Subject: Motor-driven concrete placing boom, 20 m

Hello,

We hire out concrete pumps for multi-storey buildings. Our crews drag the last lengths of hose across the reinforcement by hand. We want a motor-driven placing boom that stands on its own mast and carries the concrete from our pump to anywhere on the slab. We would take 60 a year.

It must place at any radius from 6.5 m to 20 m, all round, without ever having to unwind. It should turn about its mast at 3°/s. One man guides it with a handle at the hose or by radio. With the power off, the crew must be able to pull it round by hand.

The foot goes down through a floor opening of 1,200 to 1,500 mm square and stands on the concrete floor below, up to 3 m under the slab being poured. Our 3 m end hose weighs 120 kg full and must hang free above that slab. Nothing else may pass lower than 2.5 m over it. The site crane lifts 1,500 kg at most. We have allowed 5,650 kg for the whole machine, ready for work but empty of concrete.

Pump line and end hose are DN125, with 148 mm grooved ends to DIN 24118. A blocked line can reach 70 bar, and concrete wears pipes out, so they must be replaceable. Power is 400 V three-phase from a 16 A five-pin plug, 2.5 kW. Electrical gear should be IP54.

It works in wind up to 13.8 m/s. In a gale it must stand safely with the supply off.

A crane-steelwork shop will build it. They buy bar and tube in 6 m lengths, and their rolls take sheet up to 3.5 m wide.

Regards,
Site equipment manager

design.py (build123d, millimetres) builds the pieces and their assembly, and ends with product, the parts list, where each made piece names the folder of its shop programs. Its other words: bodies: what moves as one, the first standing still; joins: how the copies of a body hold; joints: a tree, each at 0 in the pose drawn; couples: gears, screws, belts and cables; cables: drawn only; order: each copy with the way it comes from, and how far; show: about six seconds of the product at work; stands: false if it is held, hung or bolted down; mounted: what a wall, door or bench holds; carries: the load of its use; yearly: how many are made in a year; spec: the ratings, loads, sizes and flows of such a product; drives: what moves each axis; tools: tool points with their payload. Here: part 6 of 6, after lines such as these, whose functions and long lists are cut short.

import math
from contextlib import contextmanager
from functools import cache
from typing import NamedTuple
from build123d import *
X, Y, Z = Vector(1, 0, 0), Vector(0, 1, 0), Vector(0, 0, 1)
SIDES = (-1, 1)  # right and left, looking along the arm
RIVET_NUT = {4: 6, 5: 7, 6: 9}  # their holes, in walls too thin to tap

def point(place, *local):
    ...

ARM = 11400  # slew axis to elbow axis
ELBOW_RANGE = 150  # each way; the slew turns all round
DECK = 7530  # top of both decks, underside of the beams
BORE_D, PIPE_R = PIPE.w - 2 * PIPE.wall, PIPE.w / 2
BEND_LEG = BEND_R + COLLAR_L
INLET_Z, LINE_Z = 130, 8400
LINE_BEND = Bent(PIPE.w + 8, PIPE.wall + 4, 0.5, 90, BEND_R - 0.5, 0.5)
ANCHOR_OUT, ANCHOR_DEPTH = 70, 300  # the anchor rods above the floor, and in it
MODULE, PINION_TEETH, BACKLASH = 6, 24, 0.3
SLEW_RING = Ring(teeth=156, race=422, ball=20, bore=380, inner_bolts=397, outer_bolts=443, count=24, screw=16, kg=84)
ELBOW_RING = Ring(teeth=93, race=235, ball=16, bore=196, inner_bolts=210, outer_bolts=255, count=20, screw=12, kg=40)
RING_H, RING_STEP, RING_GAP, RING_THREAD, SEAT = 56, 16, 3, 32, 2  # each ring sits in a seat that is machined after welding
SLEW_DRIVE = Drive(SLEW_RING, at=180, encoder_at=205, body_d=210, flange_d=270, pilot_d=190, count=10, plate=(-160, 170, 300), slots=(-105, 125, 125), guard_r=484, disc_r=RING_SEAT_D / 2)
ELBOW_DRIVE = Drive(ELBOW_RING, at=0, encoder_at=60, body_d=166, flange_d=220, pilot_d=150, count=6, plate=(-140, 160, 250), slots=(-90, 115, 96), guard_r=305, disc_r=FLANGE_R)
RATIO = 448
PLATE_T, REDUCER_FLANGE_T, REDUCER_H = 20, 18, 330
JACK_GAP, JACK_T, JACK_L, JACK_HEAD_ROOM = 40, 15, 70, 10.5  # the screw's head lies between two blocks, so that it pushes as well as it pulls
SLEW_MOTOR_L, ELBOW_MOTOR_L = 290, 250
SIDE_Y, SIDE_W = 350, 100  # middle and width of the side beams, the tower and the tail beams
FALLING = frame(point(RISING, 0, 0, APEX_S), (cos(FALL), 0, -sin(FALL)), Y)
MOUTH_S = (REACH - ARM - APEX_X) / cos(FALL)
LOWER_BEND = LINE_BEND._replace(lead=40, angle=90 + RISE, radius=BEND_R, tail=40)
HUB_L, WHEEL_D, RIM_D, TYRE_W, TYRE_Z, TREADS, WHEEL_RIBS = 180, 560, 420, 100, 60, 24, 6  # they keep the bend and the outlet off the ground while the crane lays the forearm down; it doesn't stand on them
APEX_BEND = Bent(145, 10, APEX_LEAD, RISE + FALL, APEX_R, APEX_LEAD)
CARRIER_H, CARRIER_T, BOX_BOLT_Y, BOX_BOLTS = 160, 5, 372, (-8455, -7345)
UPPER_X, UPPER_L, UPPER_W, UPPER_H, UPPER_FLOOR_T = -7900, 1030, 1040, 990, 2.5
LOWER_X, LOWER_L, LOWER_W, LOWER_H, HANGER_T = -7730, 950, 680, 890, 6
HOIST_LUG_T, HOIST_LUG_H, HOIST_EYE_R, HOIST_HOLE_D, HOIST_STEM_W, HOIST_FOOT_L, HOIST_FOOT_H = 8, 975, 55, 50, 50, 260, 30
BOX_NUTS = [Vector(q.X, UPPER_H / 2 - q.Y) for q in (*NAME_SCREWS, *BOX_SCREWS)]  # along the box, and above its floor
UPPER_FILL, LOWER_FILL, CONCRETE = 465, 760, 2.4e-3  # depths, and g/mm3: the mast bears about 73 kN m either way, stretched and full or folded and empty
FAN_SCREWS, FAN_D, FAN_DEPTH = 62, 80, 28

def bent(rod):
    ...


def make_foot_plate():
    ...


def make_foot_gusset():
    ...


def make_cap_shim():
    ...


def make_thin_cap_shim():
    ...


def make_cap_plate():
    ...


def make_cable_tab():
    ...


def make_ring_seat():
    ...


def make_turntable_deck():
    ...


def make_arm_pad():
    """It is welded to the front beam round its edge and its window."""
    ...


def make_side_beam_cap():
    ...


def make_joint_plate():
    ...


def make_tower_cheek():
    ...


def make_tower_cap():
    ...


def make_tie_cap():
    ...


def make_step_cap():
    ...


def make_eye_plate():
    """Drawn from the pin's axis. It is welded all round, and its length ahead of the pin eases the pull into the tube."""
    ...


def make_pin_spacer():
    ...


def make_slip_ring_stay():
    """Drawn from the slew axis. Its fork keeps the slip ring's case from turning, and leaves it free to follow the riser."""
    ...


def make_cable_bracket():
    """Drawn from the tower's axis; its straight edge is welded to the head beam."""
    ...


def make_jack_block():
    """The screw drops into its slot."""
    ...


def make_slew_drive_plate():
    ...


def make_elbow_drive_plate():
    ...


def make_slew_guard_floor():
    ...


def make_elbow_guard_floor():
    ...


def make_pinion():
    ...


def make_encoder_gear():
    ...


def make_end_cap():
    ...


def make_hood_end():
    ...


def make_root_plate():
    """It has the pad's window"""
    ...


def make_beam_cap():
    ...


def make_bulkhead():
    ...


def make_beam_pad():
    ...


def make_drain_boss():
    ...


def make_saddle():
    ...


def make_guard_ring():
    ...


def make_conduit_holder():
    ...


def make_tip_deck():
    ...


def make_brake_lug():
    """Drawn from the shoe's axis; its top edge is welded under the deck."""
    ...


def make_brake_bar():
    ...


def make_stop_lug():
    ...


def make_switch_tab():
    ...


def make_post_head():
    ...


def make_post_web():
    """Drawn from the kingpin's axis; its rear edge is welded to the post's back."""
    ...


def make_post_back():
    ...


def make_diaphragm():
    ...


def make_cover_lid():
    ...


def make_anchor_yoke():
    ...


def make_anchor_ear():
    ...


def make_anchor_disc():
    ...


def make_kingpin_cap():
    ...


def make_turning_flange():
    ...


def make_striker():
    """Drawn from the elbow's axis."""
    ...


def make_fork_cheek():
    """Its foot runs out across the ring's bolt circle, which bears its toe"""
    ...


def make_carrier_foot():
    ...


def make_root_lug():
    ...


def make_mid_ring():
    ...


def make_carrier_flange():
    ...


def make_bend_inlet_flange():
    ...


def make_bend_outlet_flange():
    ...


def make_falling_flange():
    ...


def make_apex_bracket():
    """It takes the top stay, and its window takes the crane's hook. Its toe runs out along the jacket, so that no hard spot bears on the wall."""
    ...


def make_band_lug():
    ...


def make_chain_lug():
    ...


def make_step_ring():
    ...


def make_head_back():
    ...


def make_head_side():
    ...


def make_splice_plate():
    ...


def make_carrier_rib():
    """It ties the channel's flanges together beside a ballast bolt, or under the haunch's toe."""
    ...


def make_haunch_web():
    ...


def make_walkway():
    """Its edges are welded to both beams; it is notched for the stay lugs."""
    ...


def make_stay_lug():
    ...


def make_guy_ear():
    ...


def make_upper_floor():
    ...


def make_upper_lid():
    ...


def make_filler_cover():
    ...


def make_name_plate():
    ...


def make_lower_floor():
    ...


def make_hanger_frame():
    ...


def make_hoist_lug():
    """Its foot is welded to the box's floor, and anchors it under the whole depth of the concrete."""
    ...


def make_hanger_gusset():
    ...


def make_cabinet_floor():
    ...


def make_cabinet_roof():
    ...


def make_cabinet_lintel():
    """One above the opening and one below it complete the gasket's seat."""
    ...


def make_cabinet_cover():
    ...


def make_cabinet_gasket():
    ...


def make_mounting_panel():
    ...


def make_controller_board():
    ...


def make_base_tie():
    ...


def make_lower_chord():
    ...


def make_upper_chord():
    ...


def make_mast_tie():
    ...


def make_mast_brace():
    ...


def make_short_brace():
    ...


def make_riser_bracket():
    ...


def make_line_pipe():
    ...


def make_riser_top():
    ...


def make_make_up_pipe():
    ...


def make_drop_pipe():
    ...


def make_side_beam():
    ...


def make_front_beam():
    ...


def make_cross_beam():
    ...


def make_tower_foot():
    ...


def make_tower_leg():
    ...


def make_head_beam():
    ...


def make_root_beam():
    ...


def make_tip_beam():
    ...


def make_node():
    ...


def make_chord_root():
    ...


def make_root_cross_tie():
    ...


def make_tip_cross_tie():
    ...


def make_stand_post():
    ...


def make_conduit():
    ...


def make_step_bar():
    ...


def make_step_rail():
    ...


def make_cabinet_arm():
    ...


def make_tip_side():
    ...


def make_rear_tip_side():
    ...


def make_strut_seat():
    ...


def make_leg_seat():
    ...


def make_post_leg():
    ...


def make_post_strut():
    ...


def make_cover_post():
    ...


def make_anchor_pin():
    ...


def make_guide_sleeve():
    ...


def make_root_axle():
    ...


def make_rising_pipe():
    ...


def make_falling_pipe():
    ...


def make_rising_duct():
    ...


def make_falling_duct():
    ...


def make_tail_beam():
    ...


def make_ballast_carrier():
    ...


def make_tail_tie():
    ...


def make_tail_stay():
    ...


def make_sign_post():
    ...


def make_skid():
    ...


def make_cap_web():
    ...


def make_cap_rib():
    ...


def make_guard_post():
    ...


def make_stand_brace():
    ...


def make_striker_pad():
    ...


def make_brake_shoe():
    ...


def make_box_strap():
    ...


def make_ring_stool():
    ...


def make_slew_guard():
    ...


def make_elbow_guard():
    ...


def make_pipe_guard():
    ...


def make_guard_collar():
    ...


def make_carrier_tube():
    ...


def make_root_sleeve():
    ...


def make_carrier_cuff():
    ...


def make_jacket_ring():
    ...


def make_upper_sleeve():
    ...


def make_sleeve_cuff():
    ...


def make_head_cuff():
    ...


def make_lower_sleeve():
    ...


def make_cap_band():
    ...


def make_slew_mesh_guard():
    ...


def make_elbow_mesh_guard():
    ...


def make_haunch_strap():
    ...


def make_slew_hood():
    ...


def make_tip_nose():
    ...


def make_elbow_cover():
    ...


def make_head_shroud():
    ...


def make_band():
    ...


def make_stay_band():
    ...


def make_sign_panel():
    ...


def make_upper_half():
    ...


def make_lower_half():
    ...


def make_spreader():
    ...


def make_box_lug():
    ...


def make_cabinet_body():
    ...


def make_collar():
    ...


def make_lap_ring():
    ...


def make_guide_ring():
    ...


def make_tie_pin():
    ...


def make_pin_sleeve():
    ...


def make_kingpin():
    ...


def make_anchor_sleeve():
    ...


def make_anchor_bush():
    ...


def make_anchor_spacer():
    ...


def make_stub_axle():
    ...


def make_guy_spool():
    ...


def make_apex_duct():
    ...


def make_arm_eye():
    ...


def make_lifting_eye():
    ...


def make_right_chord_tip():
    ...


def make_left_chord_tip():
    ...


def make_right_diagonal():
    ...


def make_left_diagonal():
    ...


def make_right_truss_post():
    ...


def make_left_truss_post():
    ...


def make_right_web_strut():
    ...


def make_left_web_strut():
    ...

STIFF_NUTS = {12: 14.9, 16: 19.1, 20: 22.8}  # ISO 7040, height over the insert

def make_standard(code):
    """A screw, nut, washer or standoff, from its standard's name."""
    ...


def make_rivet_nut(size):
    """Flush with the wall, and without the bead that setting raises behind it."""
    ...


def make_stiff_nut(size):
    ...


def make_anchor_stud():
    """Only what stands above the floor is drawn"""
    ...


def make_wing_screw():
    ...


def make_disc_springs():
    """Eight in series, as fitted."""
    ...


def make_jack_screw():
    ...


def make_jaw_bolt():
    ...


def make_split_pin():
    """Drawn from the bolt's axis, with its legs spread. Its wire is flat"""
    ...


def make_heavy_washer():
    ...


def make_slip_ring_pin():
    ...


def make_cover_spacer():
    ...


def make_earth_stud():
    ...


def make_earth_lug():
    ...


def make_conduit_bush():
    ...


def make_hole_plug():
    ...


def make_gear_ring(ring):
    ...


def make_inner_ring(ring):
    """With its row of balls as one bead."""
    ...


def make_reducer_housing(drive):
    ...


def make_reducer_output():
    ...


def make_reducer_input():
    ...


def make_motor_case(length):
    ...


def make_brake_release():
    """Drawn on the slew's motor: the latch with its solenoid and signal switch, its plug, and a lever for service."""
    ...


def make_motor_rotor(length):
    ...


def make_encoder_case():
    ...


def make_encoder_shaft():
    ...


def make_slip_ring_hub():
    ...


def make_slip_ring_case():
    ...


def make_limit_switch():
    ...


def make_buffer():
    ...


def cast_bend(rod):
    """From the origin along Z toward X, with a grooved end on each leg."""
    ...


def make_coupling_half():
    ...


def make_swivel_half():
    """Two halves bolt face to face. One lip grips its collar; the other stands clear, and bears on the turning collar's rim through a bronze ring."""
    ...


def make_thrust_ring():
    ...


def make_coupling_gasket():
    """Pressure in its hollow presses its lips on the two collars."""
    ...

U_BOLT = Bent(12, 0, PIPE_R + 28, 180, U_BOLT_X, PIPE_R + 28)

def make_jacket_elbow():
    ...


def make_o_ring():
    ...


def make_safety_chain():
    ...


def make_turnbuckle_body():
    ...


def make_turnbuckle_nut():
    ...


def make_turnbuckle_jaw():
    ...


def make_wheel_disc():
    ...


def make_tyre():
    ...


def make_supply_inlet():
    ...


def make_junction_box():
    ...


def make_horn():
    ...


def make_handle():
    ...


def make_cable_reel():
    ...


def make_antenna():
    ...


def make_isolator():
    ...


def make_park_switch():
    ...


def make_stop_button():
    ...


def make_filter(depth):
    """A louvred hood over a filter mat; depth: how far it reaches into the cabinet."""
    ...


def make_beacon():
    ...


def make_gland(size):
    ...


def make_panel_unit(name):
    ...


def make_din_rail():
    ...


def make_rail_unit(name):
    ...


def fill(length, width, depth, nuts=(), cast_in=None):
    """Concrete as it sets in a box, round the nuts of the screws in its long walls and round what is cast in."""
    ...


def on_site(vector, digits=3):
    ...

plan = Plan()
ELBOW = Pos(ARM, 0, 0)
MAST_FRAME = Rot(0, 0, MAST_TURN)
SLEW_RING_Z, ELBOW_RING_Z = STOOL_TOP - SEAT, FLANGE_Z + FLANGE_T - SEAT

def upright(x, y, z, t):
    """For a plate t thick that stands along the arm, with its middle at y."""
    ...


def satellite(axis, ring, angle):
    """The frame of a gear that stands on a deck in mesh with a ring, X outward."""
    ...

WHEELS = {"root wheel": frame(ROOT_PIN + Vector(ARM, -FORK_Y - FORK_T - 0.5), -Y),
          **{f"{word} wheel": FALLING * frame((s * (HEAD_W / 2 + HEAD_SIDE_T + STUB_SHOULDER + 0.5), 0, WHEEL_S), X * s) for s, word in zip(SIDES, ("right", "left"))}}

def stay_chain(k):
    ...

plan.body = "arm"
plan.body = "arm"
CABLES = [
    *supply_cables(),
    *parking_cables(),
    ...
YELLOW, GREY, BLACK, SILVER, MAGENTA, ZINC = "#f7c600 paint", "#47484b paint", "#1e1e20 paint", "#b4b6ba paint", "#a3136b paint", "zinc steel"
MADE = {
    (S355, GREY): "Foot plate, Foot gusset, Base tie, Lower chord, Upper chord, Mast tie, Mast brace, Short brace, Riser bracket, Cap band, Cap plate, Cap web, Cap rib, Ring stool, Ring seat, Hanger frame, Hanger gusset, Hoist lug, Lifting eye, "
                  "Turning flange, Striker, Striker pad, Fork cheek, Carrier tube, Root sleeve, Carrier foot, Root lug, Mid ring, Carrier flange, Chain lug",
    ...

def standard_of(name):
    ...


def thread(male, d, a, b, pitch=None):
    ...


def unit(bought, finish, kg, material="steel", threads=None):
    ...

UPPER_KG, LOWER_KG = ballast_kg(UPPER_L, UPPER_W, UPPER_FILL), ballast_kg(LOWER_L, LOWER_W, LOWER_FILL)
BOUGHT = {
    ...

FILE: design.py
    "Exit filter": unit("exit filter IP54", "#8b8e92 plastic", 0.1, "ABS"),
    **{f"Rivet nut M{size}": unit(f"blind rivet nut M{size}, thin head", ZINC, (size - 3) / 1000, threads=[thread(False, size, Z * 0, -Z * 2 * size)]) for size in RIVET_NUT},
    **{f"Stiff nut M{size}": unit(f"nylon-insert lock nut ISO 7040 M{size}, class 10", ZINC, kg, threads=[thread(False, size, Z * 0, Z * STIFF_NUTS[size])]) for size, kg in ((12, 0.02), (16, 0.04), (20, 0.07))},
    "Anchor stud M24": unit(f"resin anchor rod M24, grade 8.8, bonded {ANCHOR_DEPTH} deep in the floor; drawn and weighed above it", ZINC, 0.25, threads=[thread(True, 24, Z * 0, -Z * ANCHOR_OUT)]),
    "Wing screw M5x10": unit("wing screw DIN 316 M5 x 10", ZINC, 0.006, threads=[thread(True, 5, Z * 0, -Z * 10)]),
    "Jack screw": unit(f"socket cap screw M10 x {JACK_L}, threaded to the head", ZINC, 0.05, threads=[thread(True, 10, Z * 0, -Z * JACK_L)]),
    "Heavy washer M12": unit("thick washer for M12, DIN 7349", ZINC, 0.027),
    "Rail": unit("top-hat rail 35 x 7.5, EN 60715", ZINC, 0.15),
    "Servo drive": unit("servo drive 400 V 1.5 kW, 5.4 A, 14 A peak, CANopen, safe torque off, dynamic brake", "#2b2c2e plastic", 2.4, "aluminium"),
    "Braking resistor": unit("braking resistor 100 ohm 200 W", "aluminium", 0.4, "aluminium"),
    "Radio receiver": unit("radio remote receiver 24 V, CANopen, two-channel stop, with its hand-held transmitter", "#e07818 plastic", 0.3, "ABS"),
    "Residual-current breaker": unit("residual-current breaker with overcurrent trip 400 V 16 A, 30 mA, type B, with rail clip", "white plastic", 0.5, "PA6"),
    "Phase monitor": unit("phase monitoring relay 340 to 420 V, with rail clip", "white plastic", 0.15, "PA6"),
    "Contactor": unit("contactor 400 V 12 A, coil 24 V, with rail clip", "#8b8e92 plastic", 0.45, "PA6"),
    "Power supply": unit("power supply 400 V to 24 V 5 A, with rail clip", "aluminium", 0.8, "aluminium"),
    "Safety relay": unit("two-channel safety relay 24 V with delayed contacts, with rail clip", "yellow plastic", 0.3, "PA6"),
    "Terminal strip": unit("terminal blocks 4 mm2, 60 ways with earth terminals, with rail clip", "#8b8e92 plastic", 0.7, "PA6"),
}
PIECES = {
    **{name: {"folder": name.lower().replace(" ", "_").replace("-", "_"), "material": material, "finish": finish} for (material, finish), names in MADE.items() for name in names.split(", ")},
    **BOUGHT,
    **{name: {"bought": standard_of(name)} for name in plan.places if standard_of(name)},
}


def placed(name, piece=None):
    """The copies of a piece, each in its place; a standard part is made from its name."""
    piece = piece or make_standard(standard_of(name))
    return [piece.moved(place) for place in plan.places[name]]


if __name__ == "__main__":
    assembly = Compound(children=[
        *placed("Foot plate", make_foot_plate()),  # Foot plate
        *placed("Base tie", make_base_tie()),  # Base tie
        *placed("Lower chord", make_lower_chord()),  # Lower chord
        *placed("Upper chord", make_upper_chord()),  # Upper chord
        *placed("Foot gusset", make_foot_gusset()),  # Foot gusset
        *placed("Mast tie", make_mast_tie()),  # Mast tie
        *placed("Stiff nut M20", make_stiff_nut(20)),  # Stiff nut M20
        *placed("Riser bracket", make_riser_bracket()),  # Riser bracket
        *placed("Cable tab", make_cable_tab()),  # Cable tab
        *placed("Gland M25", make_gland(25)),  # Gland M25
        *placed("Short brace", make_short_brace()),  # Short brace
        *placed("Mast brace", make_mast_brace()),  # Mast brace
        *placed("Anchor stud M24", make_anchor_stud()),  # Anchor stud M24
        *placed("Supply inlet", make_supply_inlet()),  # Supply inlet
        *placed("Isolator", make_isolator()),  # Isolator
        *placed("Park switch", make_park_switch()),  # Park switch
        *placed("Earth stud", make_earth_stud()),  # Earth stud
        *placed("Earth lug", make_earth_lug()),  # Earth lug
        *placed("Line bend", cast_bend(LINE_BEND)),  # Line bend
        *placed("Coupling gasket", make_coupling_gasket()),  # Coupling gasket
        *placed("Line pipe", make_line_pipe()),  # Line pipe
        *placed("Collar", make_collar()),  # Collar
        *placed("Coupling half", make_coupling_half()),  # Coupling half
        *placed("Stiff nut M12", make_stiff_nut(12)),  # Stiff nut M12
        *placed("Riser top", make_riser_top()),  # Riser top
        *placed("U-bolt", bent(U_BOLT)),  # U-bolt
        *placed("Turntable deck", make_turntable_deck()),  # Turntable deck
        *placed("Jack block", make_jack_block()),  # Jack block
        *placed("Slew guard", make_slew_guard()),  # Slew guard
        *placed("Guard post", make_guard_post()),  # Guard post
        *placed("Side beam", make_side_beam()),  # Side beam
        *placed("Front beam", make_front_beam()),  # Front beam
        *placed("Arm pad", make_arm_pad()),  # Arm pad
        *placed("Slip ring stay", make_slip_ring_stay()),  # Slip ring stay
        *placed("Cross beam", make_cross_beam()),  # Cross beam
        *placed("Sign post", make_sign_post()),  # Sign post
        *placed("Rivet nut M6", make_rivet_nut(6)),  # Rivet nut M6
        *placed("Side beam cap", make_side_beam_cap()),  # Side beam cap
        *placed("Hole plug", make_hole_plug()),  # Hole plug
        *placed("Joint plate", make_joint_plate()),  # Joint plate
        *placed("Tower foot", make_tower_foot()),  # Tower foot
        *placed("Tower leg", make_tower_leg()),  # Tower leg
        *placed("Tower cap", make_tower_cap()),  # Tower cap
        *placed("Tower cheek", make_tower_cheek()),  # Tower cheek
        *placed("Head beam", make_head_beam()),  # Head beam
        *placed("Cable bracket", make_cable_bracket()),  # Cable bracket
        *placed("Gland M16", make_gland(16)),  # Gland M16
        *placed("Slew inner ring", make_inner_ring(SLEW_RING)),  # Slew inner ring
        *placed("Slew gear ring", make_gear_ring(SLEW_RING)),  # Slew gear ring
        *placed("Jack screw", make_jack_screw()),  # Jack screw
        *placed("Slew drive plate", make_slew_drive_plate()),  # Slew drive plate
        *placed("Slew reducer housing", make_reducer_housing(SLEW_DRIVE)),  # Slew reducer housing
        *placed("Slew reducer output", make_reducer_output()),  # Slew reducer output
        *placed("Slew reducer input", make_reducer_input()),  # Slew reducer input
        *placed("Slew motor", make_motor_case(SLEW_MOTOR_L)),  # Slew motor
        *placed("Slew motor rotor", make_motor_rotor(SLEW_MOTOR_L)),  # Slew motor rotor
        *placed("Brake release", make_brake_release()),  # Brake release
        *placed("Pinion", make_pinion()),  # Pinion
        *placed("End cap", make_end_cap()),  # End cap
        *placed("Encoder", make_encoder_case()),  # Encoder
        *placed("Encoder shaft", make_encoder_shaft()),  # Encoder shaft
        *placed("Encoder gear", make_encoder_gear()),  # Encoder gear
        *placed("Slew guard floor", make_slew_guard_floor()),  # Slew guard floor
        *placed("Slew mesh guard", make_slew_mesh_guard()),  # Slew mesh guard
        *placed("Slew hood", make_slew_hood()),  # Slew hood
        *placed("Hood end", make_hood_end()),  # Hood end
        *placed("Cap plate", make_cap_plate()),  # Cap plate
        *placed("Cap band", make_cap_band()),  # Cap band
        *placed("Cap web", make_cap_web()),  # Cap web
        *placed("Cap rib", make_cap_rib()),  # Cap rib
        *placed("Ring stool", make_ring_stool()),  # Ring stool
        *placed("Ring seat", make_ring_seat()),  # Ring seat
        *placed("Cap shim", make_cap_shim()),  # Cap shim
        *placed("Thin cap shim", make_thin_cap_shim()),  # Thin cap shim
        *placed("Slip ring hub", make_slip_ring_hub()),  # Slip ring hub
        *placed("Slip ring case", make_slip_ring_case()),  # Slip ring case
        *placed("Slip ring pin", make_slip_ring_pin()),  # Slip ring pin
        *placed("Tail beam", make_tail_beam()),  # Tail beam
        *placed("Splice plate", make_splice_plate()),  # Splice plate
        *placed("Ballast carrier", make_ballast_carrier()),  # Ballast carrier
        *placed("Carrier rib", make_carrier_rib()),  # Carrier rib
        *placed("Haunch web", make_haunch_web()),  # Haunch web
        *placed("Haunch strap", make_haunch_strap()),  # Haunch strap
        *placed("Stay lug", make_stay_lug()),  # Stay lug
        *placed("Tail tie", make_tail_tie()),  # Tail tie
        *placed("Walkway", make_walkway()),  # Walkway
        *placed("Guy ear", make_guy_ear()),  # Guy ear
        *placed("Guy spool", make_guy_spool()),  # Guy spool
        *placed("Anchor pin", make_anchor_pin()),  # Anchor pin
        *placed("Stiff nut M16", make_stiff_nut(16)),  # Stiff nut M16
        *placed("Tail stay", make_tail_stay()),  # Tail stay
        *placed("Tie cap", make_tie_cap()),  # Tie cap
        *placed("Pin sleeve", make_pin_sleeve()),  # Pin sleeve
        *placed("Eye plate", make_eye_plate()),  # Eye plate
        *placed("Tie pin", make_tie_pin()),  # Tie pin
        *placed("Pin spacer", make_pin_spacer()),  # Pin spacer
        *placed("Sign panel", make_sign_panel()),  # Sign panel
        *placed("Root beam", make_root_beam()),  # Root beam
        *placed("Tip beam", make_tip_beam()),  # Tip beam
        *placed("Root plate", make_root_plate()),  # Root plate
        *placed("Drain boss", make_drain_boss()),  # Drain boss
        *placed("Beam pad", make_beam_pad()),  # Beam pad
        *placed("Stand post", make_stand_post()),  # Stand post
        *placed("Saddle", make_saddle()),  # Saddle
        *placed("Stand brace", make_stand_brace()),  # Stand brace
        *placed("Cabinet arm", make_cabinet_arm()),  # Cabinet arm
        *placed("Step bar", make_step_bar()),  # Step bar
        *placed("Step cap", make_step_cap()),  # Step cap
        *placed("Arm eye", make_arm_eye()),  # Arm eye
        *placed("Step rail", make_step_rail()),  # Step rail
        *placed("Beam cap", make_beam_cap()),  # Beam cap
        *placed("Tip side", make_tip_side()),  # Tip side
        *placed("Diaphragm", make_diaphragm()),  # Diaphragm
        *placed("Leg seat", make_leg_seat()),  # Leg seat
        *placed("Strut seat", make_strut_seat()),  # Strut seat
        *placed("Rear tip side", make_rear_tip_side()),  # Rear tip side
        *placed("Tip deck", make_tip_deck()),  # Tip deck
        *placed("Elbow guard", make_elbow_guard()),  # Elbow guard
        *placed("Brake lug", make_brake_lug()),  # Brake lug
        *placed("Tip nose", make_tip_nose()),  # Tip nose
        *placed("Bulkhead", make_bulkhead()),  # Bulkhead
        *placed("Stop lug", make_stop_lug()),  # Stop lug
        *placed("Switch tab", make_switch_tab()),  # Switch tab
        *placed("Post leg", make_post_leg()),  # Post leg
        *placed("Post strut", make_post_strut()),  # Post strut
        *placed("Cover post", make_cover_post()),  # Cover post
        *placed("Post web", make_post_web()),  # Post web
        *placed("Post back", make_post_back()),  # Post back
        *placed("Post head", make_post_head()),  # Post head
        *placed("Kingpin", make_kingpin()),  # Kingpin
        *placed("Node", make_node()),  # Node
        *placed("Right diagonal", make_right_diagonal()),  # Right diagonal
        *placed("Right chord tip", make_right_chord_tip()),  # Right chord tip
        *placed("Chord root", make_chord_root()),  # Chord root
        *placed("Right truss post", make_right_truss_post()),  # Right truss post
        *placed("Right web strut", make_right_web_strut()),  # Right web strut
        *placed("Left diagonal", make_left_diagonal()),  # Left diagonal
        *placed("Left chord tip", make_left_chord_tip()),  # Left chord tip
        *placed("Left truss post", make_left_truss_post()),  # Left truss post
        *placed("Left web strut", make_left_web_strut()),  # Left web strut
        *placed("Root cross tie", make_root_cross_tie()),  # Root cross tie
        *placed("Tip cross tie", make_tip_cross_tie()),  # Tip cross tie
        *placed("Conduit holder", make_conduit_holder()),  # Conduit holder
        *placed("Conduit", make_conduit()),  # Conduit
        *placed("Conduit bush", make_conduit_bush()),  # Conduit bush
        *placed("Elbow inner ring", make_inner_ring(ELBOW_RING)),  # Elbow inner ring
        *placed("Elbow gear ring", make_gear_ring(ELBOW_RING)),  # Elbow gear ring
        *placed("Elbow drive plate", make_elbow_drive_plate()),  # Elbow drive plate
        *placed("Elbow reducer housing", make_reducer_housing(ELBOW_DRIVE)),  # Elbow reducer housing
        *placed("Elbow reducer output", make_reducer_output()),  # Elbow reducer output
        *placed("Elbow reducer input", make_reducer_input()),  # Elbow reducer input
        *placed("Elbow motor", make_motor_case(ELBOW_MOTOR_L)),  # Elbow motor
        *placed("Elbow motor rotor", make_motor_rotor(ELBOW_MOTOR_L)),  # Elbow motor rotor
        *placed("Elbow guard floor", make_elbow_guard_floor()),  # Elbow guard floor
        *placed("Elbow mesh guard", make_elbow_mesh_guard()),  # Elbow mesh guard
        *placed("Buffer", make_buffer()),  # Buffer
        *placed("Limit switch", make_limit_switch()),  # Limit switch
        *placed("Rivet nut M5", make_rivet_nut(5)),  # Rivet nut M5
        *placed("Junction box", make_junction_box()),  # Junction box
        *placed("Horn", make_horn()),  # Horn
        *placed("Turning flange", make_turning_flange()),  # Turning flange
        *placed("Guide sleeve", make_guide_sleeve()),  # Guide sleeve
        *placed("Striker", make_striker()),  # Striker
        *placed("Striker pad", make_striker_pad()),  # Striker pad
        *placed("Fork cheek", make_fork_cheek()),  # Fork cheek
        *placed("Anchor sleeve", make_anchor_sleeve()),  # Anchor sleeve
        *placed("Anchor yoke", make_anchor_yoke()),  # Anchor yoke
        *placed("Anchor ear", make_anchor_ear()),  # Anchor ear
        *placed("Anchor bush", make_anchor_bush()),  # Anchor bush
        *placed("Kingpin cap", make_kingpin_cap()),  # Kingpin cap
        *placed("Brake shoe", make_brake_shoe()),  # Brake shoe
        *placed("Brake bar", make_brake_bar()),  # Brake bar
        *placed("Disc springs", make_disc_springs()),  # Disc springs
        *placed("Lower floor", make_lower_floor()),  # Lower floor
        *placed("Lower half", make_lower_half()),  # Lower half
        *placed("Hanger frame", make_hanger_frame()),  # Hanger frame
        *placed("Hoist lug", make_hoist_lug()),  # Hoist lug
        *placed("Skid", make_skid()),  # Skid
        *placed("Hanger gusset", make_hanger_gusset()),  # Hanger gusset
        *placed("Lower ballast", fill(LOWER_L, LOWER_W, LOWER_FILL, cast_in=upright(0, 0, 0, HOIST_LUG_T) * make_hoist_lug())),  # Lower ballast
        *placed("Cabinet body", make_cabinet_body()),  # Cabinet body
        *placed("Cabinet floor", make_cabinet_floor()),  # Cabinet floor
        *placed("Cabinet roof", make_cabinet_roof()),  # Cabinet roof
        *placed("Cabinet lintel", make_cabinet_lintel()),  # Cabinet lintel
        *placed("Filter fan", make_filter(FAN_DEPTH)),  # Filter fan
        *placed("Stop button", make_stop_button()),  # Stop button
        *placed("Exit filter", make_filter(8)),  # Exit filter
        *placed("Beacon", make_beacon()),  # Beacon
        *placed("Antenna", make_antenna()),  # Antenna
        *placed("Mounting panel", make_mounting_panel()),  # Mounting panel
        *placed("Rivet nut M4", make_rivet_nut(4)),  # Rivet nut M4
        *placed("Rail", make_din_rail()),  # Rail
        *placed("Residual-current breaker", make_rail_unit("Residual-current breaker")),  # Residual-current breaker
        *placed("Phase monitor", make_rail_unit("Phase monitor")),  # Phase monitor
        *placed("Contactor", make_rail_unit("Contactor")),  # Contactor
        *placed("Power supply", make_rail_unit("Power supply")),  # Power supply
        *placed("Safety relay", make_rail_unit("Safety relay")),  # Safety relay
        *placed("Terminal strip", make_rail_unit("Terminal strip")),  # Terminal strip
        *placed("Servo drive", make_panel_unit("Servo drive")),  # Servo drive
        *placed("Braking resistor", make_panel_unit("Braking resistor")),  # Braking resistor
        *placed("Radio receiver", make_panel_unit("Radio receiver")),  # Radio receiver
        *placed("Controller board", make_controller_board()),  # Controller board
        *placed("Cabinet gasket", make_cabinet_gasket()),  # Cabinet gasket
        *placed("Cover spacer", make_cover_spacer()),  # Cover spacer
        *placed("Cabinet cover", make_cabinet_cover()),  # Cabinet cover
        *placed("Swivel seal", make_coupling_gasket()),  # Swivel seal
        *placed("Swivel half", make_swivel_half()),  # Swivel half
        *placed("Thrust ring", make_thrust_ring()),  # Thrust ring
        *placed("Make-up pipe", make_make_up_pipe()),  # Make-up pipe
        *placed("Pipe guard", make_pipe_guard()),  # Pipe guard
        *placed("Guard ring", make_guard_ring()),  # Guard ring
        *placed("Guard collar", make_guard_collar()),  # Guard collar
        *placed("Drop pipe", make_drop_pipe()),  # Drop pipe
        *placed("Lower bend", cast_bend(LOWER_BEND)),  # Lower bend
        *placed("Carrier flange", make_carrier_flange()),  # Carrier flange
        *placed("Rising duct", make_rising_duct()),  # Rising duct
        *placed("Carrier tube", make_carrier_tube()),  # Carrier tube
        *placed("Mid ring", make_mid_ring()),  # Mid ring
        *placed("Carrier cuff", make_carrier_cuff()),  # Carrier cuff
        *placed("Root sleeve", make_root_sleeve()),  # Root sleeve
        *placed("Carrier foot", make_carrier_foot()),  # Carrier foot
        *placed("Root lug", make_root_lug()),  # Root lug
        *placed("Chain lug", make_chain_lug()),  # Chain lug
        *placed("Band", make_band()),  # Band
        *placed("Stay band", make_stay_band()),  # Stay band
        *placed("Band lug", make_band_lug()),  # Band lug
        *placed("Lap ring", make_lap_ring()),  # Lap ring
        *placed("Rising pipe", make_rising_pipe()),  # Rising pipe
        *placed("Guide ring", make_guide_ring()),  # Guide ring
        *placed("Root axle", make_root_axle()),  # Root axle
        *placed("Wheel disc", make_wheel_disc()),  # Wheel disc
        *placed("Tyre", make_tyre()),  # Tyre
        *placed("Apex bend", bent(APEX_BEND)),  # Apex bend
        *placed("Apex duct", make_apex_duct()),  # Apex duct
        *placed("Jacket elbow", make_jacket_elbow()),  # Jacket elbow
        *placed("Bend inlet flange", make_bend_inlet_flange()),  # Bend inlet flange
        *placed("Bend outlet flange", make_bend_outlet_flange()),  # Bend outlet flange
        *placed("Jacket ring", make_jacket_ring()),  # Jacket ring
        *placed("Apex bracket", make_apex_bracket()),  # Apex bracket
        *placed("O-ring", make_o_ring()),  # O-ring
        *placed("Falling flange", make_falling_flange()),  # Falling flange
        *placed("Falling duct", make_falling_duct()),  # Falling duct
        *placed("Upper sleeve", make_upper_sleeve()),  # Upper sleeve
        *placed("Sleeve cuff", make_sleeve_cuff()),  # Sleeve cuff
        *placed("Step ring", make_step_ring()),  # Step ring
        *placed("Lower sleeve", make_lower_sleeve()),  # Lower sleeve
        *placed("Head cuff", make_head_cuff()),  # Head cuff
        *placed("Head back", make_head_back()),  # Head back
        *placed("Head shroud", make_head_shroud()),  # Head shroud
        *placed("Head side", make_head_side()),  # Head side

        *placed("Stub axle", make_stub_axle()),  # Stub axle
        *placed("Falling pipe", make_falling_pipe()),  # Falling pipe
        *placed("Cable reel", make_cable_reel()),  # Cable reel
        *placed("Handle", make_handle()),  # Handle
        *placed("Wing screw M5x10", make_wing_screw()),  # Wing screw M5x10
        *placed("Safety chain", make_safety_chain()),  # Safety chain
        *placed("Heavy washer M12", make_heavy_washer()),  # Heavy washer M12
        *placed("Anchor spacer", make_anchor_spacer()),  # Anchor spacer
        *placed("Lower chain", stay_chain(0)),  # Lower chain
        *placed("Turnbuckle nut", make_turnbuckle_nut()),  # Turnbuckle nut
        *placed("Turnbuckle body", make_turnbuckle_body()),  # Turnbuckle body
        *placed("Turnbuckle jaw", make_turnbuckle_jaw()),  # Turnbuckle jaw
        *placed("Jaw bolt", make_jaw_bolt()),  # Jaw bolt
        *placed("Split pin", make_split_pin()),  # Split pin
        *placed("Middle chain", stay_chain(1)),  # Middle chain
        *placed("Top chain", stay_chain(2)),  # Top chain
        *placed("Anchor disc", make_anchor_disc()),  # Anchor disc
        *placed("Upper floor", make_upper_floor()),  # Upper floor
        *placed("Upper half", make_upper_half()),  # Upper half
        *placed("Upper lid", make_upper_lid()),  # Upper lid
        *placed("Spreader", make_spreader()),  # Spreader
        *placed("Box lug", make_box_lug()),  # Box lug
        *placed("Lifting eye", make_lifting_eye()),  # Lifting eye
        *placed("Box strap", make_box_strap()),  # Box strap
        *placed("Name plate", make_name_plate()),  # Name plate
        *placed("Upper ballast", fill(UPPER_L, UPPER_W, UPPER_FILL, BOX_NUTS)),  # Upper ballast
        *placed("Filler cover", make_filler_cover()),  # Filler cover
        *placed("Elbow cover", make_elbow_cover()),  # Elbow cover
        *placed("Cover lid", make_cover_lid()),  # Cover lid
        *placed("Bolt M12x30"),  # Bolt M12x30
        *placed("Bolt M12x35"),  # Bolt M12x35
        *placed("Bolt M12x40"),  # Bolt M12x40
        *placed("Bolt M12x55"),  # Bolt M12x55
        *placed("Bolt M12x65"),  # Bolt M12x65
        *placed("Bolt M16x30"),  # Bolt M16x30
        *placed("Bolt M16x35"),  # Bolt M16x35
        *placed("Bolt M16x40"),  # Bolt M16x40
        *placed("Bolt M16x65"),  # Bolt M16x65
        *placed("Bolt M20x35"),  # Bolt M20x35
        *placed("Bolt M20x45"),  # Bolt M20x45
        *placed("Button screw M6x10"),  # Button screw M6x10
        *placed("Button screw M8x16"),  # Button screw M8x16
        *placed("Button screw M8x20"),  # Button screw M8x20
        *placed("Lock nut M12"),  # Lock nut M12
        *placed("Nut M12"),  # Nut M12
        *placed("Nut M24"),  # Nut M24
        *placed("Pan screw M3x6"),  # Pan screw M3x6
        *placed("Pan screw M4x6"),  # Pan screw M4x6
        *placed("Pan screw M4x8"),  # Pan screw M4x8
        *placed("Screw M12x35"),  # Screw M12x35
        *placed("Screw M12x65"),  # Screw M12x65
        *placed("Screw M16x55"),  # Screw M16x55
        *placed("Screw M16x70"),  # Screw M16x70
        *placed("Screw M5x10"),  # Screw M5x10
        *placed("Screw M5x20"),  # Screw M5x20
        *placed("Screw M8x25"),  # Screw M8x25
        *placed("Screw M8x35"),  # Screw M8x35
        *placed("Set screw M6x12"),  # Set screw M6x12
        *placed("Set screw M8x25"),  # Set screw M8x25
        *placed("Standoff M3x10"),  # Standoff M3x10
        *placed("Standoff M5x12"),  # Standoff M5x12
        *placed("Stiff nut M6"),  # Stiff nut M6
        *placed("Stiff nut M8"),  # Stiff nut M8
        *placed("Thin nut M12"),  # Thin nut M12
        *placed("Washer M16"),  # Washer M16
        *placed("Washer M24"),  # Washer M24
    ])


def hinge(name, on, moves, at, axis=Z, **more):
    return {"name": name, "type": "hinge", "on": on, "moves": moves, "at": on_site(at), "axis": on_site(axis), **more}


JOINTS = [hinge("slew", "mast", "arm", Z * (SLEW_RING_Z + (RING_H + RING_STEP) / 2)),
          hinge("elbow", "arm", "forearm", Vector(ARM, 0, ELBOW_RING_Z + (RING_H + RING_STEP) / 2), range=[-ELBOW_RANGE, ELBOW_RANGE]),
          *(hinge(body, "forearm", body, point(place, 0, 0, HUB_L / 2), Y) for body, place in WHEELS.items())]
COUPLES = []
for k, (joint, axis, kit, way) in enumerate((("slew", Pos(), SLEW_DRIVE, 1), ("elbow", ELBOW, ELBOW_DRIVE, -1)), 1):
    drive, encoder = (satellite(axis, kit.ring, angle).position for angle in (kit.at, kit.encoder_at))
    gear, ratio = f"{joint.title()} gear ring-1", way * kit.ring.teeth / PINION_TEETH
    JOINTS += [hinge(f"{joint} {part}", "arm", f"{joint} {part}", at) for part, at in (("pinion", drive + Z * 100), ("rotor", drive + Z * (REDUCER_H + 80)), ("encoder", encoder + Z * 20))]
    COUPLES += [{"follows": f"{joint} pinion", "drive": joint, "ratio": ratio, "between": [f"Pinion-{k}", gear]},
                {"follows": f"{joint} rotor", "drive": f"{joint} pinion", "ratio": RATIO, "between": [f"{joint.title()} reducer {part}-1" for part in ("input", "output")], "unit": True},
                {"follows": f"{joint} encoder", "drive": joint, "ratio": ratio, "between": [f"Encoder gear-{k}", gear]}]
OUTLET, MOUTH = f"Collar-{len(plan.places['Collar'])}", point(FALLING, 0, 0, MOUTH_S)
HOSE_KG = 120  # an end hose of 3 m, full of concrete
PUMP_BAR = 70  # against a blocked outlet

product = {
    "name": "Concrete placing boom robot, 20 m",
    "yearly": 60,
    "pieces": PIECES,
    # The chains hold the forearm on its root axle and draw the stay anchor round with it, so all of these count as one body
    # The drive plates count as fixed: they slide only when a fitter slackens their screws
    "bodies": plan.bodies,
    # Welds are MAG fillets and butts, the earth studs are stud-welded. Screws of M12 and up are grade 10.9 and their nuts class 10; those in tapped holes are set with threadlocker.
    # A swivel coupling's "clamp" names the collar that it turns with; it holds the other one endwise only
    "joins": plan.joins,
    "joints": JOINTS,
    "couples": COUPLES,
    # Slew: 9.5 N m x 448 x 6.5 x 0.8 = 22 kN m, which is 3400 of its reducer's 5000 N m. Elbow: 6.4 N m x 448 x 3.9 x 0.8 = 8.9 kN m, 2300 of 2400 N m
    # The drives limit the current to these torques, and the brakes slip at them. In a wind of 13.8 m/s the slew needs 12 kN m, and 18 to reach its speed in 5 s;
    # the elbow needs 5.4, 1.3 more as the arm's twist tilts its axis, and 0.6 for its drag shoe. For a stronger wind the forearm is stretched and the slew's brake is latched open from the ground, and the boom swings to leeward
    "drives": [{"joint": "slew", "by": ["Slew motor-1", "Slew motor rotor-1"], "rated": 18000, "peak": 22000, "speed": 3, "brake": True},
               {"joint": "elbow", "by": ["Elbow motor-1", "Elbow motor rotor-1"], "rated": 7500, "peak": 8900, "speed": 5, "brake": True}],
    "tools": [{"on": OUTLET, "at": on_site(MOUTH), "payload_kg": HOSE_KG}],
    # Concrete in the line, 290 N a metre: on the arm, and on the forearm with its hose
    "carries": [{"on": ["Line pipe-3", "Line pipe-4", "Make-up pipe-1", "Line pipe-5"], "newtons": 3300}, {"on": ["Rising pipe-1", "Rising pipe-2", "Falling pipe-1"], "newtons": 4700}],
    "cables": CABLES,
    "order": plan.order,  # welding and fitting stand in one list; the shop welds and paints each frame before anything is fitted to it
    "stands": False,
    "mounted": [c for c in plan.bodies["mast"] if c.startswith(("Foot plate", "Anchor stud"))],
    "show": [{"move": {"slew": -25, "elbow": 70}, "seconds": 1.5}, {"move": {"slew": -50, "elbow": 120}, "seconds": 1.2},
             {"move": {"slew": 35, "elbow": -80}, "seconds": 2.6}, {"move": {"slew": 0, "elbow": 0}, "seconds": 1.4}],
    "spec": {"grams": round(3300 + UPPER_KG + LOWER_KG) * 1000, "volts": 400, "watts": 2500, "ip": 54,
             "loads": [{"in": "Line pipe-1", "bar": PUMP_BAR}, {"in": "Apex bend-1", "bar": PUMP_BAR}, {"on": OUTLET, "newtons": 10 * HOSE_KG, "way": [0, 0, -1], "at": on_site(MOUTH)},
                       *({"on": f"Ballast carrier-{k}", "newtons": round(5 * (UPPER_KG + LOWER_KG)), "way": [0, 0, -1], "at": on_site(Vector((UPPER_X + LOWER_X) / 2, s * SIDE_Y, DECK + CARRIER_H))} for k, s in enumerate(SIDES, 1))],
             "flows": [{"of": "concrete", "bar": PUMP_BAR, "in": on_site(point(MAST_FRAME, 0, BEND_LEG - 10, INLET_Z)), "out": on_site(point(FALLING, 0, 0, MOUTH_S - 10)), "bore": BORE_D}]},
}
